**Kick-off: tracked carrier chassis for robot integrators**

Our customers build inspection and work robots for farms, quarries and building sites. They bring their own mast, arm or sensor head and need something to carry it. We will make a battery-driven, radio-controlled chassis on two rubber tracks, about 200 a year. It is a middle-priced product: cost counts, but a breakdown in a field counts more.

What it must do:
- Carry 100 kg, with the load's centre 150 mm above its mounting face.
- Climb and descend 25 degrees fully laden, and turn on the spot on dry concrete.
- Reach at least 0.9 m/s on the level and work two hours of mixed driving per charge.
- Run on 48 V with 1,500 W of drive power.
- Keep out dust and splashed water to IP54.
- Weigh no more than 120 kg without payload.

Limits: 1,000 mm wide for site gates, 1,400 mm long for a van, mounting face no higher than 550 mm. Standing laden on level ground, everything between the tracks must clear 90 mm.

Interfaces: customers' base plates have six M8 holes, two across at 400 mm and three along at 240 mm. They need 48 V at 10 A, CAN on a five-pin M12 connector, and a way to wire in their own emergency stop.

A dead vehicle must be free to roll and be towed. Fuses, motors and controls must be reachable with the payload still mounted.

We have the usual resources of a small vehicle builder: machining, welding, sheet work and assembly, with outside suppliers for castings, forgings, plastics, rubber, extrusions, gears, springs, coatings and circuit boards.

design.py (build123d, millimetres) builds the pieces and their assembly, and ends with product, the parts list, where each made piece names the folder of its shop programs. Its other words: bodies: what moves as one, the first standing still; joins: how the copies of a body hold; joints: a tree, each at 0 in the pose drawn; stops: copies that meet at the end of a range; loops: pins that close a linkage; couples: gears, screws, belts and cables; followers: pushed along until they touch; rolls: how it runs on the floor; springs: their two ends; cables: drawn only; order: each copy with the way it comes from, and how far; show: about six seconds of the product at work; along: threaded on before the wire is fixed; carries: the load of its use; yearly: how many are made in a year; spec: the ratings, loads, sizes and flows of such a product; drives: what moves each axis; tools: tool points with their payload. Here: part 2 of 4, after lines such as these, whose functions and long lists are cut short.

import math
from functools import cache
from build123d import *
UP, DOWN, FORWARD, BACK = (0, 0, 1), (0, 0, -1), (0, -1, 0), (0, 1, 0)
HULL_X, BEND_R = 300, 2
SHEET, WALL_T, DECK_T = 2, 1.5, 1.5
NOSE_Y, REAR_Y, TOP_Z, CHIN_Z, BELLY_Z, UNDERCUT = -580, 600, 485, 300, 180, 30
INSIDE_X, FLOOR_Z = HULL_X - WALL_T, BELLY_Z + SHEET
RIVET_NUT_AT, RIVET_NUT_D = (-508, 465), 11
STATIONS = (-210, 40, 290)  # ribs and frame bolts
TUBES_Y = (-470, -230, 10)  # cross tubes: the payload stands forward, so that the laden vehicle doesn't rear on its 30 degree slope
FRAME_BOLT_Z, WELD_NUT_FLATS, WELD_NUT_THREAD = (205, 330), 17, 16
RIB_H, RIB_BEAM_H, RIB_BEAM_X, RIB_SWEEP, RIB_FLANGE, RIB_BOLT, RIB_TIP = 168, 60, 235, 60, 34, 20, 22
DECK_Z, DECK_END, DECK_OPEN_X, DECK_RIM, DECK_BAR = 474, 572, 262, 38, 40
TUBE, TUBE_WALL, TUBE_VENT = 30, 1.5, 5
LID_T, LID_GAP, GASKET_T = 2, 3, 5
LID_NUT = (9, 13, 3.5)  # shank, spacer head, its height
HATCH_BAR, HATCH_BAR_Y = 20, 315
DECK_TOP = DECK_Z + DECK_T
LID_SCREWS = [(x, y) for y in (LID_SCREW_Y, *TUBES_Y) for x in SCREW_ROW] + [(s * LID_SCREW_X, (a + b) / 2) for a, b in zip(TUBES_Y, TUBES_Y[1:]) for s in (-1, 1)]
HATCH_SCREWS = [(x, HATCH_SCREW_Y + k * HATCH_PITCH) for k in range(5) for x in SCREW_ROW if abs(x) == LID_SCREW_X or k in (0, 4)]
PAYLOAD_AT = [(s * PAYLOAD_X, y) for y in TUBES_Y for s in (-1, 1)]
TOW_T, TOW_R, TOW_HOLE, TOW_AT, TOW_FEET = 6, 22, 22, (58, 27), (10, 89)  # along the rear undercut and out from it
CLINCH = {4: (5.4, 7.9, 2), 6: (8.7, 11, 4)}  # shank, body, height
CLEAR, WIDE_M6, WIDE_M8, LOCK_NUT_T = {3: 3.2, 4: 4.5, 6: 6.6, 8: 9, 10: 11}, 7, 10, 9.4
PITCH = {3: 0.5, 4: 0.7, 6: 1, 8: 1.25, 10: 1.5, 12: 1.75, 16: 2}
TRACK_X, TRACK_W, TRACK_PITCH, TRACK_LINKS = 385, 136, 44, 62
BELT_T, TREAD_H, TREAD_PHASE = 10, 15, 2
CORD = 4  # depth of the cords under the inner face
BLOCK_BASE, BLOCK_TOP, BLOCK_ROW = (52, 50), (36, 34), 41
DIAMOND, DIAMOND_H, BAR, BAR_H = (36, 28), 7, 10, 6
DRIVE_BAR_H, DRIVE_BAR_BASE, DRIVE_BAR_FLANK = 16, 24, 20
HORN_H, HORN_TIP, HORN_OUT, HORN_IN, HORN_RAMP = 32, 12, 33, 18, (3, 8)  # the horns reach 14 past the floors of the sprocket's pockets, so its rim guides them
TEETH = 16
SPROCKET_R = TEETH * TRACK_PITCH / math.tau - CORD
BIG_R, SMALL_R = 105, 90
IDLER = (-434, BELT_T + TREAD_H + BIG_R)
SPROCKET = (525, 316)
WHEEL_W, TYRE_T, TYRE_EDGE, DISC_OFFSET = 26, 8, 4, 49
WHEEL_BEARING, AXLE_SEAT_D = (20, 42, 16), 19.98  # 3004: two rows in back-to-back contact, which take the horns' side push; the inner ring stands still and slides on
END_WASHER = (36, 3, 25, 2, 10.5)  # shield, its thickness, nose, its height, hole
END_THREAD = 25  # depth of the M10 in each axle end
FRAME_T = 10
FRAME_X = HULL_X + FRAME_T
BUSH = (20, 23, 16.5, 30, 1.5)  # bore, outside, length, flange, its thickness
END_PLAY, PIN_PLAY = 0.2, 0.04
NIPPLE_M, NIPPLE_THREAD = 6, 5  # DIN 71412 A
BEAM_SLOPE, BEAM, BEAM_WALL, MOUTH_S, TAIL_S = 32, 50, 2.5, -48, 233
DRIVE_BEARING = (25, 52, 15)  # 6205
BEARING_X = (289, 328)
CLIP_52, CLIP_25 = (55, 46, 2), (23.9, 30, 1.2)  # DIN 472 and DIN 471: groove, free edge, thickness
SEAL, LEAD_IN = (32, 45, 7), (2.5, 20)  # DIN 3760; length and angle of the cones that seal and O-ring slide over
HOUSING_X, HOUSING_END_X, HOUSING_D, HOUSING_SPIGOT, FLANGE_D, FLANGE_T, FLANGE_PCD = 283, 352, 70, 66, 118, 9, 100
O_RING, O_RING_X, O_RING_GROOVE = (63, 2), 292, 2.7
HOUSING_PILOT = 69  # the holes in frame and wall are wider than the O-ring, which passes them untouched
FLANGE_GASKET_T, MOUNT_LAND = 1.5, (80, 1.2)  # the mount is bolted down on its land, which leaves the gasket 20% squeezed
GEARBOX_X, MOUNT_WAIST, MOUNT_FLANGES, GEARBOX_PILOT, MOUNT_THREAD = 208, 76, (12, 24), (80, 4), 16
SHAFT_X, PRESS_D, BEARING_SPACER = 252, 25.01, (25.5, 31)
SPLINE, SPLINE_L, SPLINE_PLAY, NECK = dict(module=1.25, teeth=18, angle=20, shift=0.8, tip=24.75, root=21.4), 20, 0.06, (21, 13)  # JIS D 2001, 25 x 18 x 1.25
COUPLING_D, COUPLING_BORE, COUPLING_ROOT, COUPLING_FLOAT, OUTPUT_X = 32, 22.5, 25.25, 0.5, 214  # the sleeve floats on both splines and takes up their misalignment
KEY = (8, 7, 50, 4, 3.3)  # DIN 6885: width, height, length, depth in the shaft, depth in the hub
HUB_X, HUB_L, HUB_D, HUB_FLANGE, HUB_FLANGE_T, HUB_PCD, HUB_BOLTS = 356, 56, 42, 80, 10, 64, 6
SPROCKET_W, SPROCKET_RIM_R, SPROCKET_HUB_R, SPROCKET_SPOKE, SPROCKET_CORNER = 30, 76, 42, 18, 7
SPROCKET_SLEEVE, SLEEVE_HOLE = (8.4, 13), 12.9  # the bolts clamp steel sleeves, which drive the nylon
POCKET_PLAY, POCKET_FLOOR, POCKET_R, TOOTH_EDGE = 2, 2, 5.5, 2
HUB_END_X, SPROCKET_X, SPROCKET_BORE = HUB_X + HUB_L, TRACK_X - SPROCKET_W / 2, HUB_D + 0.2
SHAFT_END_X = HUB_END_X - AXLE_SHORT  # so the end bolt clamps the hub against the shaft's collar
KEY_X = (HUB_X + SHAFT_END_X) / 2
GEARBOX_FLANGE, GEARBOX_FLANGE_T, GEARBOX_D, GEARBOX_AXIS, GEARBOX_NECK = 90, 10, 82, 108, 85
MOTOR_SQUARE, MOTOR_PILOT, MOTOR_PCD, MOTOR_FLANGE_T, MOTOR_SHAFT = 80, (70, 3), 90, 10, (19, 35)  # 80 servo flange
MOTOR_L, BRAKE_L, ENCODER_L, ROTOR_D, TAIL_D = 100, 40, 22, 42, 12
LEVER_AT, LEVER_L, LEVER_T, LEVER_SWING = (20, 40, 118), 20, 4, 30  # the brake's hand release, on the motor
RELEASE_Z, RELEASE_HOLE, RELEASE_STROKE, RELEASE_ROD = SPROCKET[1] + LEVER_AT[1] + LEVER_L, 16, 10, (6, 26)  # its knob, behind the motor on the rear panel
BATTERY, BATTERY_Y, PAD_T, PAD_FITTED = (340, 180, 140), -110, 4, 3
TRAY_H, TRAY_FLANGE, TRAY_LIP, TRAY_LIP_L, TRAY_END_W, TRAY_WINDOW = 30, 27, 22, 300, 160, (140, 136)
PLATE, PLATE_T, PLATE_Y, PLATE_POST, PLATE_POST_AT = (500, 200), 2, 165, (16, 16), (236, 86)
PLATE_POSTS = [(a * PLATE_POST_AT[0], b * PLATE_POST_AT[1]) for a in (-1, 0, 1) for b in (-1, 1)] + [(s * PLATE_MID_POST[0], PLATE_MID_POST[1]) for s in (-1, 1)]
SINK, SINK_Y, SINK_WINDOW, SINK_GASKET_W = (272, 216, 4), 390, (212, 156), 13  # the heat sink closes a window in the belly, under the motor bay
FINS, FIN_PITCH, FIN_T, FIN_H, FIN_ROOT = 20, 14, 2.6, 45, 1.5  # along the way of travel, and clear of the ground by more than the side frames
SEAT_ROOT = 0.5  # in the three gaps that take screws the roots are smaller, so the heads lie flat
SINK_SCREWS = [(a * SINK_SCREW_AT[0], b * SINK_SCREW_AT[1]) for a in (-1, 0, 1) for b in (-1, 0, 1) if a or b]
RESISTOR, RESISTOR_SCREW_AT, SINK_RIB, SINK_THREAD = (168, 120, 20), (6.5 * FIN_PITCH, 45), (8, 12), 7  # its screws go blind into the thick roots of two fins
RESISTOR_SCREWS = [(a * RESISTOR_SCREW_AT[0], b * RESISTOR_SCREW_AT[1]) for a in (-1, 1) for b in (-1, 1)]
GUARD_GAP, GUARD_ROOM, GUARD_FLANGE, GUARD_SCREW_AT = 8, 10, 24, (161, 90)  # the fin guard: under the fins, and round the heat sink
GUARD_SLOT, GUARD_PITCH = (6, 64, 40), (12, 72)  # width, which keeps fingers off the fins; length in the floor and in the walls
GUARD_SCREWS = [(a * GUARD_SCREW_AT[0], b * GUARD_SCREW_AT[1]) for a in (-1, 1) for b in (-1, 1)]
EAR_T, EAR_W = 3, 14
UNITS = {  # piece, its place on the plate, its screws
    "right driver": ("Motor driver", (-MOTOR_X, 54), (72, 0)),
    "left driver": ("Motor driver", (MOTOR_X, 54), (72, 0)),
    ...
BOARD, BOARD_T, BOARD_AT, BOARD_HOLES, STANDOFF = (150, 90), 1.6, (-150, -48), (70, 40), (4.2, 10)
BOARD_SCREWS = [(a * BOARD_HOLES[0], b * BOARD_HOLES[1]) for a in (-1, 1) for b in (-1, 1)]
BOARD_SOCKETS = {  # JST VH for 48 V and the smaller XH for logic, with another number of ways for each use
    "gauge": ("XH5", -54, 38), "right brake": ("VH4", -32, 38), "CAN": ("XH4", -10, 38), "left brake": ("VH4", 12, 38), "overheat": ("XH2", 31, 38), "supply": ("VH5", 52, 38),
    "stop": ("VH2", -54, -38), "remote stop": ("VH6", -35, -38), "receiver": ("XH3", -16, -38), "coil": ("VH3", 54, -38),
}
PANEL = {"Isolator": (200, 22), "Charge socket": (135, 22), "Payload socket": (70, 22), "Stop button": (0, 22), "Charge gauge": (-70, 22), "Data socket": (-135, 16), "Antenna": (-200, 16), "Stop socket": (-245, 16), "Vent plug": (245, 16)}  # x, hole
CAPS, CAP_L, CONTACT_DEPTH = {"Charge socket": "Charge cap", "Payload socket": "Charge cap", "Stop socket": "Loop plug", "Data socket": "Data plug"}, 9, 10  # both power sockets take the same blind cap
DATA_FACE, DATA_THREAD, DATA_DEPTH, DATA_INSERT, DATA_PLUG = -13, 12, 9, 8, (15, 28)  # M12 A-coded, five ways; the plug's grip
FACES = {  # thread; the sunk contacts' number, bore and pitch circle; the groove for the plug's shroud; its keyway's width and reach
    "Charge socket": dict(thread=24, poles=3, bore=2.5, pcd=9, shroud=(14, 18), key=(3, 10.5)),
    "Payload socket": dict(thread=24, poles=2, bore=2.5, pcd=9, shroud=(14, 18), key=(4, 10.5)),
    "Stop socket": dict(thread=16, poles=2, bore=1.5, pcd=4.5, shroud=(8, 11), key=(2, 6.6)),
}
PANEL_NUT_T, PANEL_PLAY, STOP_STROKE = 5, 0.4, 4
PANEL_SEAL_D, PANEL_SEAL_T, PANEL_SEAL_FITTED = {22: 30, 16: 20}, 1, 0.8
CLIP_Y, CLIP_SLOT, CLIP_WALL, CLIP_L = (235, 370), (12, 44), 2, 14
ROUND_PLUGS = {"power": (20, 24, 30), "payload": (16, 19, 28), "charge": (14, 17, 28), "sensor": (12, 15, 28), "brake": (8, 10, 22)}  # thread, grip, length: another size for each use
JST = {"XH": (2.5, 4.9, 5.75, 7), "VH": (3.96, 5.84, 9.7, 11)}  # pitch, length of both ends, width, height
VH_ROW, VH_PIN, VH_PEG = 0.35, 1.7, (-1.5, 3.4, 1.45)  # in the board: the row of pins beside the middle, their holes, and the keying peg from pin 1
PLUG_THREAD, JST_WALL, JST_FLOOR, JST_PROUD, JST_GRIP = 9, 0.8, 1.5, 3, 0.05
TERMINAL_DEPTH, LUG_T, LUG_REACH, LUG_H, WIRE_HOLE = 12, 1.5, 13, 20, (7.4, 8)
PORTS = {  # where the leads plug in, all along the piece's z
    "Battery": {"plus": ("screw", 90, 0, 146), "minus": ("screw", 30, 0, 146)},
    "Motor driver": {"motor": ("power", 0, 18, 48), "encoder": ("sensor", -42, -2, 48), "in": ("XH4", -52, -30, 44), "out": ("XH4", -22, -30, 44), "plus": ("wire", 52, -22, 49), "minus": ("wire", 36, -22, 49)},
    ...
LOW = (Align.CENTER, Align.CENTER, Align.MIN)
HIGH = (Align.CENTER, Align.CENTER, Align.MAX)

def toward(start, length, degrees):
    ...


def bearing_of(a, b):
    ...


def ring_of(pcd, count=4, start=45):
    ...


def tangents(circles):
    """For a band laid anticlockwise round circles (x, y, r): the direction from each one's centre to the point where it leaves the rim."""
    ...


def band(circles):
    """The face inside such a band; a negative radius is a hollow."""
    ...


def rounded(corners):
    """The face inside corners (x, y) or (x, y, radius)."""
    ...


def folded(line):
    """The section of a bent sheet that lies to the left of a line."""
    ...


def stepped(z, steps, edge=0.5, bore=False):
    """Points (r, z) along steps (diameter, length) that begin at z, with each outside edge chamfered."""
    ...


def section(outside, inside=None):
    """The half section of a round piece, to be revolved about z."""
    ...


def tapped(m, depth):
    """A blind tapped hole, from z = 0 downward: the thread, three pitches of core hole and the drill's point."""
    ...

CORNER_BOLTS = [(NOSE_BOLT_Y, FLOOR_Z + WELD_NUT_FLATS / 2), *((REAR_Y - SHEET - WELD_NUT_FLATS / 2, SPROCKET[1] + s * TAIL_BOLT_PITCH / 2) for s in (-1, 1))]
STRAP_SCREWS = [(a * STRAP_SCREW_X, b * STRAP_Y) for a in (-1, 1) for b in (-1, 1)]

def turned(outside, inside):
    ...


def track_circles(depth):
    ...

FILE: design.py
@cache
def track_runs():
    """The line of the cords: for each wheel its circle, the angle at which the track meets it, the length round it, and the straight after it."""
    circles = track_circles(CORD)
    out = tangents(circles)
    return [(c, out[k - 1], math.radians((out[k] - out[k - 1]) % 360) * c[2], math.sqrt(math.dist(c[:2], n[:2]) ** 2 - (c[2] - n[2]) ** 2)) for k, (c, n) in enumerate(zip(circles, circles[1:] + circles[:1]))]


def on_track(link):
    """The place of a link on the inner face: x along the track, z out of the tread."""
    s = (link * TRACK_PITCH + TREAD_PHASE) / (TRACK_LINKS * TRACK_PITCH) % 1 * sum(run[2] + run[3] for run in track_runs())
    for c, start, arc, straight in track_runs():
        if s <= arc + straight:
            normal = start + math.degrees(min(s, arc) / c[2])
            at = toward(toward(c, c[2] - CORD, normal), max(s - arc, 0), normal + 90)
            return Plane((*at, 0), x_dir=(*toward((0, 0), 1, normal + 90), 0), z_dir=(*toward((0, 0), 1, normal), 0))
        s -= arc + straight


def frustum(base, top, height, sunk=4):
    """A lug on the belt's outer face, with its root sunk into the belt."""
    with BuildPart() as part:
        for size, z in (([b + (b - t) * sunk / height for b, t in zip(base, top)], BELT_T - sunk), (top, BELT_T + height)):
            with BuildSketch(Plane.XY.offset(z)):
                Rectangle(*size)
        loft(ruled=True)
    return part.part


def drive_bar_flank(depth):
    """Half a drive bar's length along the track, at a depth under the belt."""
    return DRIVE_BAR_BASE / 2 - depth * math.tan(math.radians(DRIVE_BAR_FLANK))


def make_track():
    block, diamond, bar = frustum(BLOCK_BASE, BLOCK_TOP, TREAD_H), frustum(DIAMOND, (4, 3), DIAMOND_H, 0.1), frustum((BAR + 4, 2 * BLOCK_ROW), (BAR - 2, 2 * BLOCK_ROW - 4), BAR_H, 1)
    along = lambda height, half: Plane.XZ * rounded([(-half(height), -height), (half(height), -height), (half(-1), 1), (-half(-1), 1)])
    with BuildPart() as lug:  # a drive bar between two horns
        extrude(along(HORN_H, lambda depth: (DRIVE_BAR_BASE - (DRIVE_BAR_BASE - HORN_TIP) * depth / HORN_H) / 2), HORN_OUT, both=True)
        horn = [(HORN_IN, 1), (HORN_IN, HORN_RAMP[1] - HORN_H), (HORN_IN + HORN_RAMP[0], -HORN_H), (HORN_OUT - 4, -HORN_H), (HORN_OUT, 1)]
        extrude(Plane.YZ * rounded(horn), DRIVE_BAR_BASE, both=True, mode=Mode.INTERSECT)
        mirror(about=Plane.XZ)
        extrude(along(DRIVE_BAR_H, drive_bar_flank), HORN_IN, both=True)
    links = range(TRACK_LINKS)
    with BuildPart() as part:
        with BuildSketch():
            add(band(track_circles(BELT_T)))
            add(band(track_circles(0)), mode=Mode.SUBTRACT)
        extrude(amount=TRACK_W / 2, both=True)
        add([on_track(k) * Pos(Y=BLOCK_ROW * (-1) ** k) * block for k in links]
            + [on_track(k + 0.5) * Pos(Z=-1.5) * diamond for k in links[::2]]
            + [on_track(k + 1.5) * bar for k in links[::2]]
            + [on_track(k) * lug.part for k in links])
        extrude(band(track_circles(BELT_T + TREAD_H)), TRACK_W, both=True, mode=Mode.INTERSECT)
    return part.part


def sprocket_angle():
    """The way a pocket points when a drive bar lies in it."""
    at = min((on_track(k).origin for k in range(TRACK_LINKS)), key=lambda p: math.dist((p.X, p.Y), toward(SPROCKET, SPROCKET_R, 25)))
    return bearing_of(SPROCKET, (at.X, at.Y))


# ---- Drive

def sprocket_rim():
    """The toothed outline: a pocket for each drive bar, with the bar's own flanks and the play in which it rolls in and out."""
    flank = lambda depth: drive_bar_flank(depth) + POCKET_PLAY
    floor = DRIVE_BAR_H + POCKET_FLOOR
    pocket = rounded([(SPROCKET_R - floor, flank(floor), POCKET_R), (SPROCKET_R - floor, -flank(floor), POCKET_R), (SPROCKET_R + 2, -flank(-2)), (SPROCKET_R + 2, flank(-2))])
    with BuildSketch() as sketch:
        Circle(SPROCKET_R)
        with PolarLocations(0, TEETH):
            add(pocket, mode=Mode.SUBTRACT)
        fillet([v for v in sketch.vertices() if math.hypot(v.X, v.Y) > SPROCKET_R - 0.01], TOOTH_EDGE)
    return sketch.sketch


def make_sprocket():
    with BuildSketch() as windows:
        Circle(SPROCKET_RIM_R)
        Circle(SPROCKET_HUB_R, mode=Mode.SUBTRACT)
        with PolarLocations(SPROCKET_RIM_R / 2, HUB_BOLTS):
            Rectangle(SPROCKET_RIM_R + 10, SPROCKET_SPOKE, mode=Mode.SUBTRACT)
        fillet(windows.vertices(), SPROCKET_CORNER)
    with BuildPart() as part:
        extrude(sprocket_rim(), SPROCKET_W)
        extrude(windows.sketch, SPROCKET_W, mode=Mode.SUBTRACT)
        Hole(SPROCKET_BORE / 2)
        with PolarLocations(HUB_PCD / 2, HUB_BOLTS):
            Hole(SLEEVE_HOLE / 2)
    return part.part


def keyway(length):
    """A hub's keyway, on the +x side of the bore."""
    with BuildPart() as part:
        Box(DRIVE_BEARING[0] / 2 + KEY[4], KEY[0], length, align=(Align.MIN, Align.CENTER, Align.MIN))
    return part.part


def key_seat(z):
    """A shaft's key seat, on its +x side."""
    with BuildPart() as part:
        with BuildSketch(Plane.YZ.offset(DRIVE_BEARING[0] / 2 - KEY[3])):
            with Locations((0, z)):
                SlotOverall(KEY[2], KEY[0], rotation=90)
        extrude(amount=KEY[1])
    return part.part


def make_key():
    return key_seat(0)


def spline_corners(inner, outer, play=0):
    """The teeth of a spline between two diameters; each involute flank is drawn as two chords"""
    angle, pitch_d = math.radians(SPLINE["angle"]), SPLINE["module"] * SPLINE["teeth"]
    involute = lambda a: math.tan(a) - a
    thickness = SPLINE["module"] * (math.pi / 2 + 2 * SPLINE["shift"] * math.tan(angle)) + 2 * play
    half = lambda d: math.degrees(thickness / pitch_d + involute(angle) - involute(math.acos(pitch_d * math.cos(angle) / d)))
    flank = [inner, (inner + outer) / 2, outer]
    return [toward((0, 0), d / 2, 360 * k / SPLINE["teeth"] + s * half(d)) for k in range(SPLINE["teeth"]) for s in (-1, 1) for d in flank[::-s]]


def spline_gaps():
    """What is cut from a shaft to leave its teeth."""
    with BuildSketch() as sketch:
        Circle(COUPLING_D / 2)
        Polygon(*spline_corners(SPLINE["root"], COUPLING_ROOT), align=None, mode=Mode.SUBTRACT)
    return sketch.sketch


LEAD_DROP = LEAD_IN[0] * math.tan(math.radians(LEAD_IN[1]))
HUB = stepped(0, [(HUB_D, SPROCKET_X - HUB_FLANGE_T - HUB_X), (HUB_FLANGE, HUB_FLANGE_T), (HUB_D, HUB_END_X - SPROCKET_X)]), stepped(0, [(DRIVE_BEARING[0], HUB_L)], bore=True)
JOURNAL_X, COUPLING_X = SHAFT_X + SPLINE_L + NECK[1], OUTPUT_X + COUPLING_FLOAT
COUPLING_L = JOURNAL_X - COUPLING_FLOAT - COUPLING_X
COUPLING = stepped(0, [(COUPLING_D, COUPLING_L)]), stepped(0, [(COUPLING_BORE, COUPLING_L)], bore=True)
COUPLING_TEETH = spline_corners(COUPLING_BORE - 0.3, COUPLING_ROOT, SPLINE_PLAY)
OUTER_SHOULDER_X, SPACER_L = BEARING_X[1] + DRIVE_BEARING[2], BEARING_X[1] - BEARING_X[0] - DRIVE_BEARING[2]
SPACER = [stepped(0, [(d, SPACER_L)], bore=d == BEARING_SPACER[0]) for d in BEARING_SPACER[::-1]]
COLLAR_END = HUB_X - SHAFT_X
SHAFT = [*stepped(0, [(SPLINE["tip"], SPLINE_L), NECK, (PRESS_D, OUTER_SHOULDER_X - JOURNAL_X), (SEAL[0], HUB_X - OUTER_SHOULDER_X)])[:-2],
         (SEAL[0] / 2, COLLAR_END - LEAD_IN[0]), (SEAL[0] / 2 - LEAD_DROP, COLLAR_END), (PRESS_D / 2, COLLAR_END), *stepped(COLLAR_END, [(PRESS_D, SHAFT_END_X - HUB_X)])[2:]]
SHAFT_GROOVE = (BEARING_X[0] - SHAFT_X - CLIP_25[2] - 0.1, CLIP_25[2] + 0.1)
PILOT_L = FRAME_T + 1
HOUSING = (stepped(0, [(HOUSING_SPIGOT - 0.04, FRAME_X - PILOT_L - HOUSING_X), (HOUSING_PILOT, PILOT_L), (FLANGE_D, FLANGE_T), (HOUSING_D, HOUSING_END_X - FRAME_X - FLANGE_T)], 1),
           stepped(0, [(DRIVE_BEARING[1], OUTER_SHOULDER_X - HOUSING_X), (SEAL[1], HOUSING_END_X - OUTER_SHOULDER_X)], bore=True))
HOUSING_GROOVE = (BEARING_X[0] - HOUSING_X - CLIP_52[2] - 0.15, CLIP_52[2] + 0.15)
MOUNT_L = INSIDE_X - GEARBOX_X
MOUNT_FACE = MOUNT_L - MOUNT_LAND[1]
MOUNT = (stepped(0, [(FLANGE_D, MOUNT_FLANGES[0]), (MOUNT_WAIST, MOUNT_FACE - sum(MOUNT_FLANGES)), (FLANGE_D, MOUNT_FLANGES[1]), MOUNT_LAND]),
         [*stepped(0, [(GEARBOX_PILOT[0], GEARBOX_PILOT[1] + 1), (HOUSING_SPIGOT, MOUNT_L - GEARBOX_PILOT[1] - 1)], bore=True)[:-2], (HOUSING_SPIGOT / 2, MOUNT_L - LEAD_IN[0]), (HOUSING_SPIGOT / 2 + LEAD_DROP, MOUNT_L)])


def make_sprocket_hub():
    with BuildPart() as part:
        revolve(section(*HUB), Axis.Z)
        add(keyway(HUB_L), mode=Mode.SUBTRACT)
        with PolarLocations(HUB_PCD / 2, HUB_BOLTS):
            Hole(8 / 2)
    return part.part


def make_coupling():
    with BuildPart() as part:
        revolve(section(*COUPLING), Axis.Z)
        extrude(rounded(COUPLING_TEETH), COUPLING_L, mode=Mode.SUBTRACT)
    return part.part


def make_bearing_spacer():
    return turned(*SPACER)


def make_drive_shaft():
    with BuildPart() as part:
        revolve(section(SHAFT), Axis.Z)
        with BuildSketch(Plane.XY.offset(SHAFT_GROOVE[0])):
            Circle(SEAL[0] / 2)
            Circle(CLIP_25[0] / 2, mode=Mode.SUBTRACT)
        extrude(amount=SHAFT_GROOVE[1], mode=Mode.SUBTRACT)
        extrude(spline_gaps(), SPLINE_L, mode=Mode.SUBTRACT)
        add(key_seat(KEY_X - SHAFT_X), mode=Mode.SUBTRACT)
        add(Pos(Z=SHAFT[-1][1]) * tapped(10, END_THREAD), mode=Mode.SUBTRACT)
    return part.part


def make_bearing_housing():
    with BuildPart() as part:
        revolve(section(*HOUSING), Axis.Z)
        with Locations((0, 0, HOUSING_GROOVE[0])):
            Cylinder(CLIP_52[0] / 2, HOUSING_GROOVE[1], align=LOW, mode=Mode.SUBTRACT)
        with BuildSketch(Plane.XY.offset(O_RING_X - HOUSING_X)):
            Circle(HOUSING_D / 2)
            Circle(O_RING[0] / 2, mode=Mode.SUBTRACT)
        extrude(amount=O_RING_GROOVE / 2, both=True, mode=Mode.SUBTRACT)
        with Locations(*ring_of(FLANGE_PCD)):
            Hole(CLEAR[8] / 2)
    return part.part


def make_gearbox_mount():
    with BuildPart() as part:
        revolve(section(*MOUNT), Axis.Z)
        with Locations(*ring_of(FLANGE_PCD)):
            Cylinder(6 / 2, MOUNT_FLANGES[0], align=LOW, mode=Mode.SUBTRACT)
            with Locations((0, 0, MOUNT_FACE)):
                add(tapped(8, MOUNT_THREAD), mode=Mode.SUBTRACT)  # blind, so that no water follows the bolts in
    return part.part


def make_flange_gasket():
    with BuildPart() as part:
        with BuildSketch():
            Circle(FLANGE_D / 2)
            Circle(MOUNT_LAND[0] / 2 + 1, mode=Mode.SUBTRACT)
            with Locations(*ring_of(FLANGE_PCD)):
                Circle(CLEAR[8] / 2, mode=Mode.SUBTRACT)
        extrude(amount=FLANGE_GASKET_T)
    return part.part


# The gearbox (bought): its output points along z, its input along x.
BEVEL_R, BEVEL_FACE, INPUT_FLANGE_T = 26, 10, 14
OUTPUT_SHOULDER, OUTPUT_END = OUTPUT_X - GEARBOX_X, SHAFT_X - 2 - GEARBOX_X
MOTOR_KEY = (6, 2.5, 25)


def gearbox_output_line(play):
    """Bevel wheel, the two planet carriers, and the output journal."""
    z = -GEARBOX_AXIS
    return [(BEVEL_R - BEVEL_FACE - 0.4, z + BEVEL_R - BEVEL_FACE), (BEVEL_R - 0.4, z + BEVEL_R), (BEVEL_R - 0.4, z + BEVEL_R + 4), (8 + play, z + BEVEL_R + 4), (8 + play, -62 - play), (32 + play, -62 - play),
            (32 + play, -44 + play), (10 + play, -44 + play), (10 + play, -40 - play), (32 + play, -40 - play), (32 + play, -18 + play), (15 + play, -18 + play), (15 + play, OUTPUT_SHOULDER)]


def gearbox_input_line(play):
    """Bevel pinion, its journal, and the hub that takes the motor shaft."""
    return [(BEVEL_R - BEVEL_FACE - 0.4, BEVEL_R - BEVEL_FACE), (BEVEL_R - 0.4, BEVEL_R), (BEVEL_R - 0.4, BEVEL_R + 4), (10 + play, BEVEL_R + 4), (10 + play, 44 - play), (18 + play, 44 - play), (18 + play, GEARBOX_NECK - 6 + play)]


def make_gearbox_case():
    square, middle = MOTOR_SQUARE, Plane.YZ.shift_origin((0, 0, -GEARBOX_AXIS))
    with BuildPart() as part:
        with BuildSketch():
            RectangleRounded(GEARBOX_FLANGE, GEARBOX_FLANGE, 8)
            with Locations(*ring_of(FLANGE_PCD)):
                Circle(CLEAR[6] / 2, mode=Mode.SUBTRACT)
        extrude(amount=-GEARBOX_FLANGE_T)
        Cylinder(GEARBOX_PILOT[0] / 2 - 0.02, GEARBOX_PILOT[1], align=LOW)
        Cylinder(GEARBOX_D / 2, GEARBOX_AXIS - square / 2, align=HIGH)
        with BuildSketch(Plane.XY.offset(-GEARBOX_AXIS)) as block:
            Rectangle(square, square)
            chamfer(block.vertices(), 20)
        extrude(amount=square / 2, both=True)
        with BuildSketch(middle):
            Circle(27)
        extrude(amount=GEARBOX_NECK)
        with BuildSketch(middle.offset(GEARBOX_NECK)):
            RectangleRounded(square, square, 6)
            with Locations(*ring_of(MOTOR_PCD)):
                Circle(6 / 2, mode=Mode.SUBTRACT)
        extrude(amount=-INPUT_FLANGE_T)
        with Locations(middle.offset(GEARBOX_NECK)):
            Hole(MOTOR_PILOT[0] / 2, 4)
            Hole(14, 8)
        with Locations(middle):
            Box(2 * BEVEL_R + 8.1, 2 * BEVEL_R + 8.1, 2 * BEVEL_R + 8.1, mode=Mode.SUBTRACT)
        revolve(section(gearbox_output_line(0.05)), Axis.Z, mode=Mode.SUBTRACT)
        add(middle * turned(gearbox_input_line(0.05), None), mode=Mode.SUBTRACT)
    return part.part


def make_gearbox_output():
    with BuildPart() as part:
        revolve(section(gearbox_output_line(0) + [(SPLINE["tip"] / 2, OUTPUT_SHOULDER)] + stepped(OUTPUT_SHOULDER, [(SPLINE["tip"], OUTPUT_END - OUTPUT_SHOULDER)])[2:]), Axis.Z)
        extrude(Plane.XY.offset(OUTPUT_SHOULDER) * spline_gaps(), OUTPUT_END - OUTPUT_SHOULDER, mode=Mode.SUBTRACT)
    return part.part


def make_gearbox_input():
    with BuildPart() as part:
        revolve(section(gearbox_input_line(0)), Axis.Z)
        with Locations((0, 0, GEARBOX_NECK)):
            Cylinder(MOTOR_SHAFT[0] / 2, MOTOR_SHAFT[1] + 2, align=HIGH, mode=Mode.SUBTRACT)
            Box(MOTOR_SHAFT[0] / 2 + MOTOR_KEY[1] + 0.3, MOTOR_KEY[0], MOTOR_SHAFT[1], align=(Align.MIN, Align.CENTER, Align.MAX), mode=Mode.SUBTRACT)
    return part.part


def is_jst(kind):
    return kind[:2] in JST


def jst_size(kind):
    """The outside of a header such as "XH4"."""
    pitch, ends, width, height = JST[kind[:2]]
    return pitch * (int(kind[2]) - 1) + ends, width, height


def socket(kind):
    """A socket or terminal with its mouth at z = 0: the boss, and the room in it."""
    with BuildPart() as boss:
        if kind in ROUND_PLUGS:
            Cylinder(ROUND_PLUGS[kind][0] / 2 + 2.5, PLUG_THREAD + 7, align=HIGH)
        elif is_jst(kind):
            Box(*jst_size(kind), align=HIGH)
        elif kind == "wire":
            Box(12, 14, 12, align=HIGH)
        elif kind == "screw":
            Cylinder(7, 7, align=HIGH)
        else:
            Cylinder(3.2, 9, align=HIGH)
    if kind == "gland":
        return boss.part, None
    with BuildPart() as room:
        if kind in ROUND_PLUGS:
            Cylinder(ROUND_PLUGS[kind][0] / 2, PLUG_THREAD + 0.5, align=HIGH)
            extrude(plug_key(kind, 0.1), -PLUG_THREAD - 4)
        elif is_jst(kind):
            extrude(signal_key(kind), JST_FLOOR - jst_size(kind)[2])
        elif kind == "screw":
            Cylinder(6 / 2, TERMINAL_DEPTH, align=HIGH)
        else:
            Cylinder(WIRE_HOLE[0] / 2, WIRE_HOLE[1], align=HIGH)
    return boss.part, room.part


def plug_key(kind, play):
    """The insert of a round plug, with the flat that keys it."""
    r = ROUND_PLUGS[kind][0] / 2 - 2 + play
    with BuildSketch() as sketch:
        Circle(r)
        split(bisect_by=Plane.YZ.offset(1 - r))
    return sketch.sketch


def signal_key(kind, grip=0):
    """The outline of a JST plug, with the two ribs that key it."""
    length, width, _ = jst_size(kind)
    with BuildSketch() as sketch:
        Rectangle(length - 2 * JST_WALL + grip, width - 2 * JST_WALL + grip)
        with Locations((0, JST_WALL - width / 2)):
            with GridLocations(length - 5, 0, 2, 1):
                Rectangle(1, JST_WALL)
    return sketch.sketch


def sockets(piece):
    """Adds a bought unit's sockets and terminals to the part that is being built."""
    for kind, *at in PORTS[piece].values():
        boss, room = socket(kind)
        add(Pos(*at) * boss)
        if room:
            add(Pos(*at) * room, mode=Mode.SUBTRACT)


# The servo motor (bought): its flange face at z = 0, its tail along z.
def make_motor_stator():
    with BuildPart() as part:
        with BuildSketch():
            RectangleRounded(MOTOR_SQUARE, MOTOR_SQUARE, 6)
            with Locations(*ring_of(MOTOR_PCD)):
                Circle(CLEAR[6] / 2, mode=Mode.SUBTRACT)
        extrude(amount=MOTOR_FLANGE_T)
        with BuildSketch():
            Rectangle(MOTOR_SQUARE, MOTOR_SQUARE)
            with Locations(*ring_of(MOTOR_PCD + 14)):
                Circle(13.5, mode=Mode.SUBTRACT)
        extrude(amount=MOTOR_L)
        Cylinder(MOTOR_PILOT[0] / 2 - 0.02, MOTOR_PILOT[1], align=HIGH)
        with Locations((0, MOTOR_SQUARE / 2, PORTS["Motor stator"]["power"][3] - 16)):
            Box(24, 2 * 14 + 24, 26, align=HIGH)
        Hole(MOTOR_SHAFT[0] / 2 + 0.55)
        with Locations((0, 0, 14.9)):
            Cylinder(ROTOR_D / 2 + 0.5, MOTOR_L - 2 * 14.9, align=LOW, mode=Mode.SUBTRACT)
        sockets("Motor stator")
    return part.part


def make_motor_rotor():
    d, length = MOTOR_SHAFT
    with BuildPart() as part:
        revolve(section(stepped(-length, [(d, length - 4), (d + 1, 19), (ROTOR_D, MOTOR_L - 30), (d + 1, 15), (TAIL_D, BRAKE_L + ENCODER_L - 6)])), Axis.Z)
        with BuildSketch(Plane.YZ):
            with Locations((0, 2 + MOTOR_KEY[2] / 2 - length)):
                SlotOverall(MOTOR_KEY[2], MOTOR_KEY[0], rotation=90)
        extrude(amount=d / 2 + MOTOR_KEY[1])
        for z, r, t in ((MOTOR_L + 6, 28, 5), (MOTOR_L + BRAKE_L + 8, 20, 2)):  # brake disc, code disc
            with Locations((0, 0, z)):
                Cylinder(r, t, align=LOW)
    return part.part

def make_motor_brake():
    z, kind_x = MOTOR_L, PORTS["Motor brake"]["brake"][1]
    with BuildPart() as part:
        revolve(section([(38, z), (38, z + BRAKE_L - 2), (36, z + BRAKE_L)], [(12, z), (12, z + 5.8), (30, z + 5.8), (30, z + 11.2), (TAIL_D / 2 + 2, z + 11.2), (TAIL_D / 2 + 2, z + BRAKE_L)]), Axis.Z)
        with Locations((kind_x - 3, 0, z + 4)):
            Box(22, 16, 13, align=LOW)
        with Locations(LEVER_AT):
            with Locations((0, -3, 0)):
                Box(LEVER_T + 6, 16, 12)
            Box(LEVER_T + 0.2, 10.2, 12, mode=Mode.SUBTRACT)
            Cylinder(2.03, LEVER_T + 6, rotation=(0, 90, 0), mode=Mode.SUBTRACT)
        sockets("Motor brake")
    return part.part


def make_brake_lever():  # its cam lifts the armature and opens a switch
    with BuildPart() as part:
        with BuildSketch(Plane.YZ.shift_origin((0, *LEVER_AT[1:])).offset(LEVER_AT[0])):
            add(band([(0, 0, 4.5), (LEVER_L, 0, 3)]))
        extrude(amount=LEVER_T / 2, both=True)
        with Locations(LEVER_AT):
            Cylinder(2, LEVER_T + 6, rotation=(0, 90, 0))
    return part.part


def make_motor_encoder():
    z, kind_x = MOTOR_L + BRAKE_L, PORTS["Motor encoder"]["encoder"][1]
    with BuildPart() as part:
        revolve(Plane.XZ * rounded([(23, z), (28, z), (28, z + ENCODER_L, 4), (0, z + ENCODER_L), (0, z + ENCODER_L - 3), (23, z + ENCODER_L - 3)]), Axis.Z)
        with Locations((kind_x + 5, 0, z)):
            Box(26, 16, 12, align=LOW)
        sockets("Motor encoder")
    return part.part


# ---- Electrics

def screws_of(unit):
    _, (x, y), (dx, dy) = UNITS[unit]
    return [(x + s * dx, y + s * dy) for s in (-1, 1)]


STANDOFFS = [(BOARD_AT[0] + x, BOARD_AT[1] + y) for x, y in BOARD_SCREWS]


def make_electronics_plate():
    with BuildPart() as part:
        with BuildSketch():
            RectangleRounded(*PLATE, 8)
            for places, d in ((PLATE_POSTS, WIDE_M6), (STANDOFFS, STANDOFF[0]), ([at for unit in UNITS for at in screws_of(unit)], CLINCH[4][0])):
                with Locations(*places):
                    Circle(d / 2, mode=Mode.SUBTRACT)
        extrude(amount=PLATE_T)
    return part.part


def make_control_board():
    with BuildPart() as part:
        with BuildSketch():
            Rectangle(*BOARD)
            with Locations(*BOARD_SCREWS):
                Circle(CLEAR[3] / 2, mode=Mode.SUBTRACT)
            for kind, x, y in (place for place in BOARD_SOCKETS.values() if place[0].startswith("VH")):
                pitch, ways = JST["VH"][0], int(kind[2])
                with Locations((x - pitch * (ways - 1) / 2, y + VH_ROW)):
                    with Locations(*((k * pitch, 0) for k in range(ways))):
                        Circle(VH_PIN / 2, mode=Mode.SUBTRACT)
                    with Locations(VH_PEG[:2]):
                        Circle(VH_PEG[2] / 2, mode=Mode.SUBTRACT)
        extrude(amount=BOARD_T)
    return part.part


def boxed(piece, size, fins=0):
    """A bought unit's case, with an ear for each of its two screws."""
    dx, dy = next(u[2] for u in UNITS.values() if u[0] == piece)
    with BuildPart() as part:
        with BuildSketch():
            RectangleRounded(*size[:2], 4 if size[0] != size[1] else size[0] / 2 - 4)
        extrude(amount=size[2])
        with BuildSketch():
            SlotCenterToCenter(2 * (dx + dy), EAR_W, rotation=0 if dx else 90)
            with Locations((dx, dy), (-dx, -dy)):
                Circle(CLEAR[4] / 2, mode=Mode.SUBTRACT)
        extrude(amount=EAR_T)
        for k in range(fins):
            with Locations((0, size[1] / 2, 5 + 6 * k)):
                Box(size[0], 12, 3, mode=Mode.SUBTRACT)
        sockets(piece)
    return part.part


def make_motor_driver():
    return boxed("Motor driver", (130, 80, 38), fins=5)


def make_distribution_block():
    return boxed("Distribution block", (96, 24, 26))


def make_branch_fuses():
    with BuildPart() as part:
        add(boxed("Branch fuses", (96, 46, 26)))
        with Locations(*((x, -8, 26) for use, (_, x, _, _) in PORTS["Branch fuses"].items() if use != "in")):
            Box(9, 26, 14, align=LOW)
    return part.part


def make_contactor():
    with BuildPart() as part:
        add(boxed("Contactor", (52, 52, 56)))
        with Locations((PORTS["Contactor"]["coil"][1] + 2, 0, 0)):
            Box(20, 12, 13, align=LOW)
    return part.part


def make_main_fuse():
    with BuildPart() as part:
        add(boxed("Main fuse", (26, 66, 18)))
        with Locations((0, 0, 18)):
            Box(16, 18, 10, align=LOW)
    return part.part


def make_control_fuses():
    with BuildPart() as part:
        add(boxed("Control fuses", (44, 56, 24)))
        with Locations((0, 0, 24)):
            with GridLocations(14, 0, 3, 1):
                Box(4, 11, 8, align=LOW)
    return part.part


def make_shunt_regulator():
    return boxed("Shunt regulator", (48, 56, 30), fins=4)


def make_braking_resistor():
    with BuildPart() as part:
        Box(*RESISTOR, align=LOW)
        with BuildSketch():
            RectangleRounded(2 * RESISTOR_SCREW_AT[0] + EAR_W, RESISTOR[1], 4)
            with Locations(*RESISTOR_SCREWS):
                Circle(CLEAR[4] / 2, mode=Mode.SUBTRACT)
        extrude(amount=SHEET)
        sockets("Braking resistor")
    return part.part


def sink_profile():
    """The corners of the extrusion, (x, z) or (x, z, radius), with the face that takes the resistor at z = 0."""
    base, half = -SINK[2], []
    for k in range(FINS // 2):
        x = (k + 0.5) * FIN_PITCH
        flank = [(SINK_RIB[0] / 2, base, FIN_ROOT), (SINK_RIB[0] / 2, -SINK_RIB[1], 1), (FIN_T / 2, -SINK_RIB[1] - SINK_RIB[0] / 2, FIN_ROOT)] if x == RESISTOR_SCREW_AT[0] else [(FIN_T / 2, base, FIN_ROOT)]
        flank.append((FIN_T / 2, base - FIN_H, 1))
        half += [(x - w, *rest) for w, *rest in flank] + [(x + w, *rest) for w, *rest in flank[::-1]]
    beside_screw = lambda x, z: z == base and any(abs(x - at) < FIN_PITCH / 2 for at, _ in SINK_SCREWS)
    half = [(x, z, SEAT_ROOT if beside_screw(x, z) else r) for x, z, r in half]
    half[-1:] = [(half[-1][0], base), (SINK[0] / 2, base), (SINK[0] / 2, 0)]
    return half + [(-x, *rest) for x, *rest in half[::-1]]


def make_heat_sink():
    with BuildPart() as part:
        extrude(Plane.XZ * rounded(sink_profile()), SINK[1] / 2, both=True)
        with Locations(*SINK_SCREWS):
            Hole(WIDE_M6 / 2, SINK[2])
        with Locations(*RESISTOR_SCREWS):
            add(tapped(4, SINK_THREAD), mode=Mode.SUBTRACT)
    return part.part


def make_sink_gasket():  # it lies inside the ring of nuts
    with BuildPart() as part:
        with BuildSketch():
            RectangleRounded(*(size + 2 * SINK_GASKET_W for size in SINK_WINDOW), 10 + SINK_GASKET_W)
            RectangleRounded(*SINK_WINDOW, 10, mode=Mode.SUBTRACT)
        extrude(amount=GASKET_T)
    return part.part


GUARD_X, GUARD_Y = SINK[0] / 2 + GUARD_ROOM + SHEET, SINK[1] / 2 + GUARD_ROOM + SHEET
GUARD_FLOOR, GUARD_NOTCH = -SINK[2] - FIN_H - GUARD_GAP - SHEET, BEND_R + SHEET + 1
GUARD_LINE = [(-GUARD_X - GUARD_FLANGE, -SHEET), (-GUARD_X, -SHEET), (-GUARD_X, GUARD_FLOOR), (GUARD_X, GUARD_FLOOR), (GUARD_X, -SHEET), (GUARD_X + GUARD_FLANGE, -SHEET)]
GUARD_LIPS = [(-GUARD_Y, 0), (-GUARD_Y, GUARD_FLOOR), (GUARD_Y, GUARD_FLOOR), (GUARD_Y, 0)]


def make_fin_guard():  # it hangs on its own nuts, so that it takes no heat from the sink by contact
    width, floor_slot, wall_slot = GUARD_SLOT
    with BuildPart() as part:
        extrude(Plane.XZ * folded(GUARD_LINE), GUARD_Y - GUARD_NOTCH, both=True)
        extrude(Plane.YZ * folded(GUARD_LIPS), GUARD_X - GUARD_NOTCH, both=True)
        with BuildSketch(Plane.XY.offset(GUARD_FLOOR)):
            with GridLocations(*GUARD_PITCH, 23, 3):
                SlotOverall(floor_slot, width, rotation=90)
        extrude(amount=SHEET, mode=Mode.SUBTRACT)
        for plane, slots, reach in ((Plane.XZ, 23, GUARD_Y), (Plane.YZ, 17, GUARD_X)):
            with BuildSketch(plane):
                with Locations((0, GUARD_FLOOR / 2)):
                    with GridLocations(GUARD_PITCH[0], 0, slots, 1):
                        SlotOverall(wall_slot, width, rotation=90)
            extrude(amount=reach, both=True, mode=Mode.SUBTRACT)
        with Locations(*GUARD_SCREWS):
            Hole(WIDE_M6 / 2)
    return part.part


def make_receiver():
    with BuildPart() as part:
        with BuildSketch():
            RectangleRounded(28, 48, 3)
        extrude(amount=15)
        sockets("Receiver")
    return part.part


def make_battery():
    with BuildPart() as part:
        Box(*BATTERY, align=LOW)
        fillet(part.edges(), 5)
        sockets("Battery")
    return part.part


def panel_part(piece, outline):
    """A part of the rear panel: the panel's outer face at z = 0, the hull's inside along z."""
    with BuildPart() as part:
        revolve(section(outline), Axis.Z)
        sockets(piece)
    return part.part


def stem(face, play=0, stroke=0):
    """The captive stem of a key or knob, from the face of its switch inward."""
    return section([(5 + play, face), (5 + play, face + 4 - play), (7 + play, face + 4 - play), (7 + play, face + 7 + play + stroke)])


def make_isolator():
    with BuildPart() as part:
        add(panel_part("Isolator", stepped(-9, [(22, 9 + SHEET), (52, 30)])))
        for _, x, y, z in PORTS["Isolator"].values():
            with Locations((x, y, z + LUG_T)):
                with GridLocations(0, 12.8, 1, 2):  # barriers, between which the lug lies
                    Box(24, 1.5, 8, align=HIGH)
        revolve(stem(-9, 0.05), Axis.Z, mode=Mode.SUBTRACT)
    return part.part


def make_isolator_key():
    with BuildPart() as part:
        with Locations((0, 0, -9)):
            Cylinder(10, 6, align=HIGH)
            Box(18, 7, 28, align=HIGH)
        revolve(stem(-9), Axis.Z)
    return part.part


CAP_FACE = -CAP_L - 3


def keyed_shroud(face, play=0):
    """The ring round the contacts, with the key that lets a plug enter one way only."""
    (inside, outside), (width, reach) = face["shroud"], face["key"]
    with BuildSketch(Plane.XY.offset(CAP_FACE)) as sketch:
        Circle(outside / 2 - play)
        Rectangle(width - 2 * play, reach - play, align=(Align.CENTER, Align.MIN))
        Circle(inside / 2 + play, mode=Mode.SUBTRACT)
    return sketch.sketch


def capped_socket(piece):
    """A keyed socket with sunk contacts, which no finger or tool bridges."""
    face, hole = FACES[piece], PANEL[piece][1]
    with BuildPart() as part:
        add(panel_part(piece, stepped(CAP_FACE, [(face["thread"], CAP_L), (PANEL_SEAL_D[hole], 3), (hole, 20)])))
        extrude(keyed_shroud(face), CONTACT_DEPTH, mode=Mode.SUBTRACT)
        with Locations((0, 0, CAP_FACE)):
            with PolarLocations(face["pcd"] / 2, face["poles"]):
                Cylinder(face["bore"] / 2, CONTACT_DEPTH, align=LOW, mode=Mode.SUBTRACT)
    return part.part


def make_charge_socket():
    return capped_socket("Charge socket")


def make_payload_socket():
    return capped_socket("Payload socket")


def make_stop_socket():
    return capped_socket("Stop socket")


def screw_cap(thread):
    with BuildPart() as part:
        revolve(section(stepped(CAP_FACE - 3, [(thread + 4, CAP_L + 2)], 1)), Axis.Z)
        with Locations((0, 0, CAP_FACE)):
            Cylinder(thread / 2, CAP_L, align=LOW, mode=Mode.SUBTRACT)
    return part.part


def make_charge_cap():
    return screw_cap(FACES["Charge socket"]["thread"])


def make_loop_plug():  # it closes the stop loop while no payload does, and its key enters before its pins; its coupling nut is drawn as one with it
    face = FACES["Stop socket"]
    with BuildPart() as part:
        add(screw_cap(face["thread"]))
        extrude(keyed_shroud(face, 0.1), CONTACT_DEPTH - 1)
        with Locations((0, 0, CAP_FACE)):
            with PolarLocations(face["pcd"] / 2, face["poles"]):
                Cylinder(face["bore"] / 2, CONTACT_DEPTH - 4, align=LOW)
    return part.part


def release_rod(play=0, stroke=0):
    """The rod of a release knob, with the collar that ends its stroke."""
    r, collar = RELEASE_ROD[0] / 2 + play, RELEASE_ROD[0] / 2 + 2 + play
    return section([(r, -10), (r, 4 - stroke), (collar, 4 - stroke), (collar, 7), (r, 7), (r, RELEASE_ROD[1])])


def make_release_control():
    with BuildPart() as part:
        revolve(section(stepped(-10, [(20, 10), (RELEASE_HOLE, 14)])), Axis.Z)
        revolve(release_rod(0.05, RELEASE_STROKE), Axis.Z, mode=Mode.SUBTRACT)
    return part.part


def make_release_knob():
    with BuildPart() as part:
        revolve(Plane.XZ * rounded([(0, -30), (14, -30, 3), (14, -22, 2), (6, -19), (6, -10), (0, -10)]), Axis.Z)
        revolve(release_rod(), Axis.Z)
    return part.part


def make_stop_button():
    with BuildPart() as part:
        add(panel_part("Stop button", stepped(-12, [(24, 10), (44, 2), (22, 14), (20, 26)])))
        revolve(stem(-12, 0.05, STOP_STROKE), Axis.Z, mode=Mode.SUBTRACT)
    return part.part


def make_stop_knob():
    with BuildPart() as part:
        revolve(Plane.XZ * rounded([(0, -32), (20, -32, 7), (20, -21, 1), (9, -19), (9, -12 - STOP_STROKE), (5, -12 - STOP_STROKE), (5, -12), (0, -12)]), Axis.Z)
        revolve(stem(-12), Axis.Z)
    return part.part


def make_charge_gauge():
    with BuildPart() as part:
        add(panel_part("Charge gauge", stepped(-10, [(34, 10), (22, 14), (20, 16)], 1)))
        with Locations((0, 0, -10)):
            Box(24, 12, 2, mode=Mode.SUBTRACT)
    return part.part


def make_data_socket():
    with BuildPart() as part:
        add(panel_part("Data socket", stepped(DATA_FACE, [(15, DATA_DEPTH), (20, 4), (16, 20)])))
        with Locations((0, 0, DATA_FACE)):
            Cylinder(DATA_THREAD / 2, DATA_DEPTH, align=LOW, mode=Mode.SUBTRACT)
            Cylinder(DATA_INSERT / 2, DATA_DEPTH, align=LOW)
    return part.part


def make_data_plug():  # it seals the data socket and ends the bus while no payload does; its pins are left off, and its coupling nut is drawn as one with it
    with BuildPart() as part:
        revolve(section(stepped(DATA_FACE - DATA_PLUG[1], [DATA_PLUG, (DATA_THREAD, DATA_DEPTH - 1)])), Axis.Z)
        with Locations((0, 0, DATA_FACE)):
            Cylinder(DATA_INSERT / 2 + 0.1, DATA_DEPTH, align=LOW, mode=Mode.SUBTRACT)
    return part.part


def make_vent_plug():  # the sealed hull breathes through the membrane between its bore and its side openings
    with BuildPart() as part:
        revolve(section(stepped(-10, [(PANEL_SEAL_D[16], 10), (16, 12)])), Axis.Z)
        with Locations((0, 0, -4)):
            Cylinder(5, 16, align=LOW, mode=Mode.SUBTRACT)
        with Locations((0, 0, -6)):
            with PolarLocations(0, 2, angular_range=180):
                Box(22, 5, 2.5, mode=Mode.SUBTRACT)
    return part.part


def make_antenna():
    return panel_part("Antenna", [(20, -18, 8), (23, 0), (8, 0), (8, 14)])


def round_plug(kind):
    thread, grip, length = ROUND_PLUGS[kind]
    with BuildPart() as part:
        revolve(section(stepped(-PLUG_THREAD, [(thread, PLUG_THREAD), (grip, length / 2), (thread - 2, length / 2)])), Axis.Z)
        extrude(plug_key(kind, 0), -PLUG_THREAD - 3)
    return part.part


def jst_plug(kind):
    length, width, height = jst_size(kind)
    with BuildPart() as part:
        extrude(signal_key(kind, JST_GRIP), JST_FLOOR - height)
        Box(length, width - 2 * JST_WALL, JST_PROUD, align=LOW)
    return part.part


def jst_header(kind):
    boss, room = socket(kind)
    with BuildPart() as part:
        add(boss)
        add(room, mode=Mode.SUBTRACT)
    return part.part


def jst_name(piece, kind):
    """The four-way XH is the usual one, and goes by the plain name."""
    return piece if kind == "XH4" else f"{piece} {kind}"


def make_cable_lug():
    with BuildPart() as part:
        with BuildSketch():
            SlotCenterPoint((LUG_REACH / 2, 0), (0, 0), 11)
            Circle(3.2, mode=Mode.SUBTRACT)
        extrude(amount=LUG_T)
        with Locations((LUG_REACH, 0, 0)):
            Cylinder(4, LUG_H, align=LOW)
    return part.part


def make_cable_clip():
    with BuildPart() as part:
        with BuildSketch(Plane.XZ):
            with Locations((0, CLIP_WALL + CLIP_SLOT[0] / 2)):
                RectangleRounded(CLIP_SLOT[1] + 2 * CLIP_WALL, CLIP_SLOT[0] + 2 * CLIP_WALL, 3)
                RectangleRounded(*CLIP_SLOT[::-1], 1.5, mode=Mode.SUBTRACT)
        extrude(amount=CLIP_L / 2, both=True)
        Box(CLIP_SLOT[1] + 10, 2 * CLIP_L, CLIP_WALL, align=LOW)
    return part.part


# ---- Standard parts

def screw(head, m, length):
    """head: "cap" ISO 4762, "hex" ISO 4017, "button" ISO 7380, "pan" ISO 7045."""
    d, k, key = {("cap", 6): (10, 6, 5), ("cap", 8): (13, 8, 6), ("hex", 10): (16, 6.4, 0), ("hex", 12): (18, 7.5, 0), ("button", 6): (10.5, 3.3, 4), ("button", 10): (17.5, 5.5, 6), ("pan", 3): (5.6, 2.4, 2), ("pan", 4): (8, 3.1, 2.5)}[head, m]
    with BuildPart() as part:
        revolve(section([(m / 2 - 0.5, -length), (m / 2, 0.5 - length), (m / 2, 0)]), Axis.Z)
        if head == "hex":
            add(hexagon(d, k))
        else:
            revolve(section([(d / 2, 0), *([(d / 2, 0.9 * k), (d / 2 - 0.1 * k, k)] if head == "cap" else [(d / 2, k, {"button": 0.85, "pan": 0.55}[head] * k)])]), Axis.Z)
            with BuildSketch(Plane.XY.offset(k)):
                RegularPolygon(key / 2, 6, major_radius=False)
            extrude(amount=-0.55 * k, mode=Mode.SUBTRACT)
    return part.part


def hexagon(flats, height, bore=0):
    with BuildPart() as part:
        with BuildSketch():
            RegularPolygon(flats / 2, 6, major_radius=False)
        extrude(amount=height)
        edge = 0.06 * flats
        revolve(section([(flats / 2 - 0.1, 0), (0.6 * flats, edge), (0.6 * flats, height - edge), (flats / 2 - 0.1, height)]), Axis.Z, mode=Mode.INTERSECT)
        if bore:
            Hole(bore / 2)
    return part.part


def tube(bore, outside, length, z=0):
    return turned([(outside / 2, z), (outside / 2, z + length)], [(bore / 2, z), (bore / 2, z + length)])


def make_weld_nut():
    with BuildPart() as part:
        add(hexagon(WELD_NUT_FLATS, WELD_NUT_THREAD + 2))
        Cylinder(10 / 2, WELD_NUT_THREAD, align=LOW, mode=Mode.SUBTRACT)
    return part.part


def shoulder_screw(pin):
    """ISO 7379."""
    (head, height), neck = pin["head"], (pin["m"] - 1.5 * PITCH[pin["m"]], 1.5 * PITCH[pin["m"]])
    with BuildPart() as part:
        revolve(section(stepped(-pin["length"] - pin["thread"], [(pin["m"], pin["thread"] - neck[1]), neck, (pin["d"] - PIN_PLAY, pin["length"]), (head, height)])), Axis.Z)
        with BuildSketch(Plane.XY.offset(height)):
            RegularPolygon(pin["key"] / 2, 6, major_radius=False)
        extrude(amount=-0.6 * height, mode=Mode.SUBTRACT)
    return part.part


def make_grease_nipple():
    with BuildPart() as part:
        add(hexagon(7, 3))
        revolve(section([(NIPPLE_M / 2, -NIPPLE_THREAD), (NIPPLE_M / 2, 3), (2.3, 5), (3.25, 7.5, 1.5), (2, 10)]), Axis.Z)
        Hole(1)
    return part.part


def flanged_head():
    """DIN 6921 and DIN 6926, M8."""
    flats, flange, edge, height = 13, 18, 1.2, 8.1
    with BuildPart() as part:
        add(hexagon(flats, height))
        revolve(section([(flange / 2, 0), (flange / 2, edge), (0.45 * flats, 2.2 * edge)]), Axis.Z)
    return part.part


def flange_bolt(length):
    with BuildPart() as part:
        add(flanged_head())
        revolve(section([(8 / 2 - 0.5, -length), (8 / 2, 0.5 - length), (8 / 2, 0)]), Axis.Z)
    return part.part


def make_lock_nut():
    with BuildPart() as part:
        add(flanged_head())
        revolve(section([(6.1, 8), (6.1, LOCK_NUT_T - 0.8), (5.3, LOCK_NUT_T)]), Axis.Z)
        Hole(8 / 2)
    return part.part


def clinch_nut(m):
    shank, body, height = CLINCH[m]
    return turned([(shank / 2, -0.9), (shank / 2, 0), (body / 2, 0), (body / 2, height)], [(m / 2, -0.9), (m / 2, height)])


def bearing_ring(size, outer):
    bore, outside, width = size
    if outer:
        return turned(stepped(0, [(outside, width)], 0.6), [(bore / 2 + 4.6, 0), (bore / 2 + 4.6, width)])
    return turned([(bore / 2 + 4.3, 0), (bore / 2 + 4.3, width)], stepped(0, [(bore, width)], 0.6, bore=True))


def circlip(groove, free, thickness):
    with BuildPart() as part:
        add(tube(*sorted((groove, free)), thickness))
        Box(groove, 8 if free < groove else 3, thickness, align=(Align.MIN, Align.CENTER, Align.MIN), mode=Mode.SUBTRACT)
    return part.part


def make_pivot_bush():
    bore, outside, length, flange, t = BUSH
    return turned([(outside / 2 - 0.3, t - length), (outside / 2, t + 1 - length), (outside / 2, 0), (flange / 2, 0), (flange / 2, t)], [(bore / 2, t - length), (bore / 2, t - 1), (bore / 2 + 1, t)])


def make_shaft_seal():
    bore, outside, width = SEAL
    return turned([(outside / 2, 0), (outside / 2, width)], [(outside / 2 - 2, 0), (outside / 2 - 2, width - 2), (bore / 2 + 2.5, width - 2), (bore / 2 + 2.5, 1), (bore / 2 - 0.3, 2), (bore / 2 + 0.8, 4), (bore / 2 + 0.8, width)])


def make_rivet_nut():
    with BuildPart() as part:
        revolve(section([(RIVET_NUT_D / 2, -22), (RIVET_NUT_D / 2, 0), (7, 0), (7, 1)]), Axis.Z)
        with Locations((0, 0, 1)):
            Hole(8 / 2, 19)
    return part.part


def make_lid_nut():
    shank, head, height = LID_NUT
    with BuildPart() as part:
        revolve(section([(shank / 2, -18), (shank / 2, 0), (head / 2, 0), (head / 2, height)]), Axis.Z)
        with Locations((0, 0, height)):
            CounterBoreHole(6 / 2, 7 / 2, 7, 19)
    return part.part


# ---- Where each copy goes, how it is held, and when it is put on

SIDES = {"right": -1, "left": 1}
AT, BODIES, JOINS, JOINTS, STOPS, LOOPS, COUPLES, FOLLOWERS, SPRINGS, DRIVES, CABLES, ROLLING = {}, {"hull": []}, [], [], [], [], [], [], [], [], [], []


def put(piece, at, body="hull"):
    """Places one more copy of a piece, and gives its name."""
    AT.setdefault(piece, []).append(at)
    BODIES.setdefault(body, []).append(name := f"{piece}-{len(AT[piece])}")
    return name


def join(how, one, *others):
    JOINS.extend([one, other, how] for other in others)


def step(copies, way=None, travel=0, **more):
    return {"put": [copies] if isinstance(copies, str) else list(copies), **({"from": way, "travel": travel} if way else {}), **more}


def group(name, steps, way=None, travel=0, **more):
    return [{"group": name, "steps": steps}, step("@" + name, way, travel, **more)]


def facing(at, way, x_dir=None):
    return Location(Plane(at, x_dir=x_dir or ((0, -1, 0) if way[0] else (1, 0, 0)), z_dir=way))


def outward(s, x, at, way=1, x_dir=None):
    """On an axis across the vehicle, with the piece's z pointing out of that side (way = -1: in)."""
    return facing((s * x, *at), (s * way, 0, 0), x_dir)


def upright(s, x, thickness, at=(0, 0)):
    """A plate drawn in (y, z), with its inner face at x."""
    return facing((x if s > 0 else -x - thickness, *at), (1, 0, 0), BACK)


def hinge(name, on, at, axis=(1, 0, 0), **more):
    JOINTS.append({"name": name, "type": "hinge", "on": on, "moves": name, "at": at, "axis": axis, **more})


def build_hull():
    nose = put("Nose sheet", Location())
    steps, ribs = [step(nose)], []
    for k, y in enumerate(STATIONS):
        ribs.append(rib := put("Rib", facing((0, y - RIB_BOLT, FLOOR_Z), BACK, (-1, 0, 0))))
        nuts = {s: [put("Weld nut", outward(s, INSIDE_X - SHEET, (y, z), -1, UP)) for z in FRAME_BOLT_Z] for s in (-1, 1)}
        join("weld", rib, nose, *nuts[-1], *nuts[1])  # MIG fillet; the nuts are ring-projection welded
        steps += group(f"rib {k + 1}", [step(rib), *(step(nuts[s], (-s, 0, 0), 15) for s in nuts)], UP, 320)
    tray = put("Battery tray", Pos(0, BATTERY_Y, FLOOR_Z))
    nuts = [put("Clinch nut M6", facing((x, BATTERY_Y + y, FLOOR_Z + TRAY_H), DOWN)) for x, y in STRAP_SCREWS]
    posts = [put("Plate post", Pos(x, PLATE_Y + y, FLOOR_Z)) for x, y in PLATE_POSTS]
    rear, eye = put("Rear panel", Location()), put("Tow eye", upright(1, -TOW_T / 2, TOW_T))
    join("weld", rear, eye)
    join("press", tray, *nuts)
    join("weld", nose, tray, rear, *posts)
    steps += group("tray", [step(tray), step(nuts, DOWN, 10)], UP, 320) + [step(posts, UP, 320), step(rear, BACK, 60), step(eye, BACK, 80)]
    walls = [put("Side wall", upright(s, INSIDE_X, WALL_T)) for s in SIDES.values()]
    for wall, s in zip(walls, SIDES.values()):
        nuts = [put("Weld nut", outward(s, INSIDE_X, at, -1, UP if k else FORWARD)) for k, at in enumerate(CORNER_BOLTS)]
        join("weld", wall, nose, rear, *ribs, *nuts)  # MIG, unbroken, also round the ribs' flanges and the nuts: the frame bolts end in closed rooms
        join("weld", nose, nuts[0])
        join("weld", rear, *nuts[1:])
        steps += group(wall.lower(), [step(wall), step(nuts, (-s, 0, 0), 15)], (s, 0, 0), 30)
    deck = put("Deck", Pos(Z=DECK_Z))
    tubes = [put("Cross tube", Pos(0, y, DECK_Z - TUBE / 2)) for y in TUBES_Y] + [put("Hatch bar", Pos(0, HATCH_BAR_Y, DECK_Z - HATCH_BAR / 2))]
    bosses = [put("Payload boss", Pos(x, y, DECK_TOP)) for x, y in PAYLOAD_AT]
    join("weld", deck, nose, rear, *walls, *tubes)
    join("weld", deck, *bosses)  # TIG, unbroken round each head: it keeps the rain out of the tubes
    for k, cross_tube in enumerate(tubes):
        join("weld", cross_tube, *walls, *bosses[2 * k:2 * k + 2])
    steps += group("deck", [step(deck), step(tubes, DOWN, 40), step(bosses, UP, 50)], UP, 60)
    # A rivet nut is pulled until it bulges behind the sheet; the bulge is left off
    for wall, s in zip(walls, SIDES.values()):
        join("crimp", wall, nut := put("Rivet nut", outward(s, HULL_X, RIVET_NUT_AT)))
        steps.append(step(nut, (s, 0, 0), 30))
    join("crimp", deck, *(nuts := [put("Lid nut", Pos(x, y, DECK_TOP)) for x, y in LID_SCREWS + HATCH_SCREWS]))
    join("crimp", nose, *(under := [put("Lid nut", facing((x, SINK_Y + y, BELLY_Z), DOWN)) for x, y in SINK_SCREWS + GUARD_SCREWS]))
    return steps + [step(nuts, UP, 30), step(under, DOWN, 30)], walls


def end_bolt(s, x, at, way, body, *further):
    """The washer and bolt that close an axle, as steps."""
    washer = put("End washer", outward(s, x, at, way), body)
    bolt = put("Bolt M10x25", outward(s, x + way * (END_WASHER[1] + END_WASHER[3]), at, way), body)
    return [step(copy, path=[(s * way * travel, 0, 0), *further]) for copy, travel in ((washer, 15), (bolt, 35))]


def track_of(s):
    return f"Track-{1 + (s > 0)}"


def build_disc(side, name, at, radius, way, carrier):
    """One disc of a twin wheel, with its hub, bearing and circlip; way = 1 is the outer one."""
    s, size, half = SIDES[side], "Large" if radius == BIG_R else "Small", WHEEL_BEARING[2] / 2
    body, x = f"{side} {name} {'outer' if way > 0 else 'inner'}", TRACK_X + way * DISC_OFFSET
    hub, wheel, rubber = (put(piece, outward(s, x, at), body) for piece in ("Wheel hub", f"{size} disc", f"{size} tyre"))
    rings = [put("Wheel bearing outer ring", outward(s, x - half, at), body), put("Wheel bearing inner ring", outward(s, x - half, at), carrier)]
    clip = put("Wheel circlip", outward(s, x + half, at), body)
    join("overmould", rubber, wheel)
    join("overmould", wheel, hub)
    join("press", hub, rings[0])
    join("snap", hub, clip)  # a circlip is set into its groove with pliers
    hinge(body, carrier, (s * x, *at))
    COUPLES.append({"follows": body, "drive": f"{side} drive", "between": [rubber, f"Sprocket-{1 + (s > 0)}"], "belt": track_of(s)})
    if name == "rear wheel" and way > 0:
        ROLLING.append([body, rubber])
    moulded = [step(hub), step(wheel, (-s, 0, 0), 40), step(rubber, in_place="poured")]  # the disc is moulded onto its hub, and the tyre cured onto the rim
    return {"group": body, "steps": [*moulded, step(rings, (s, 0, 0), 30), step(clip, (s, 0, 0), 15)]}, "@" + body, rubber


UP_BEAM, DOWN_BEAM = ((0, *toward((0, 0), way, BEAM_SLOPE)) for way in (1, -1))


def on_beam(s, along=0):
    return facing((s * TRACK_X, *toward(IDLER, along, BEAM_SLOPE)), UP_BEAM)
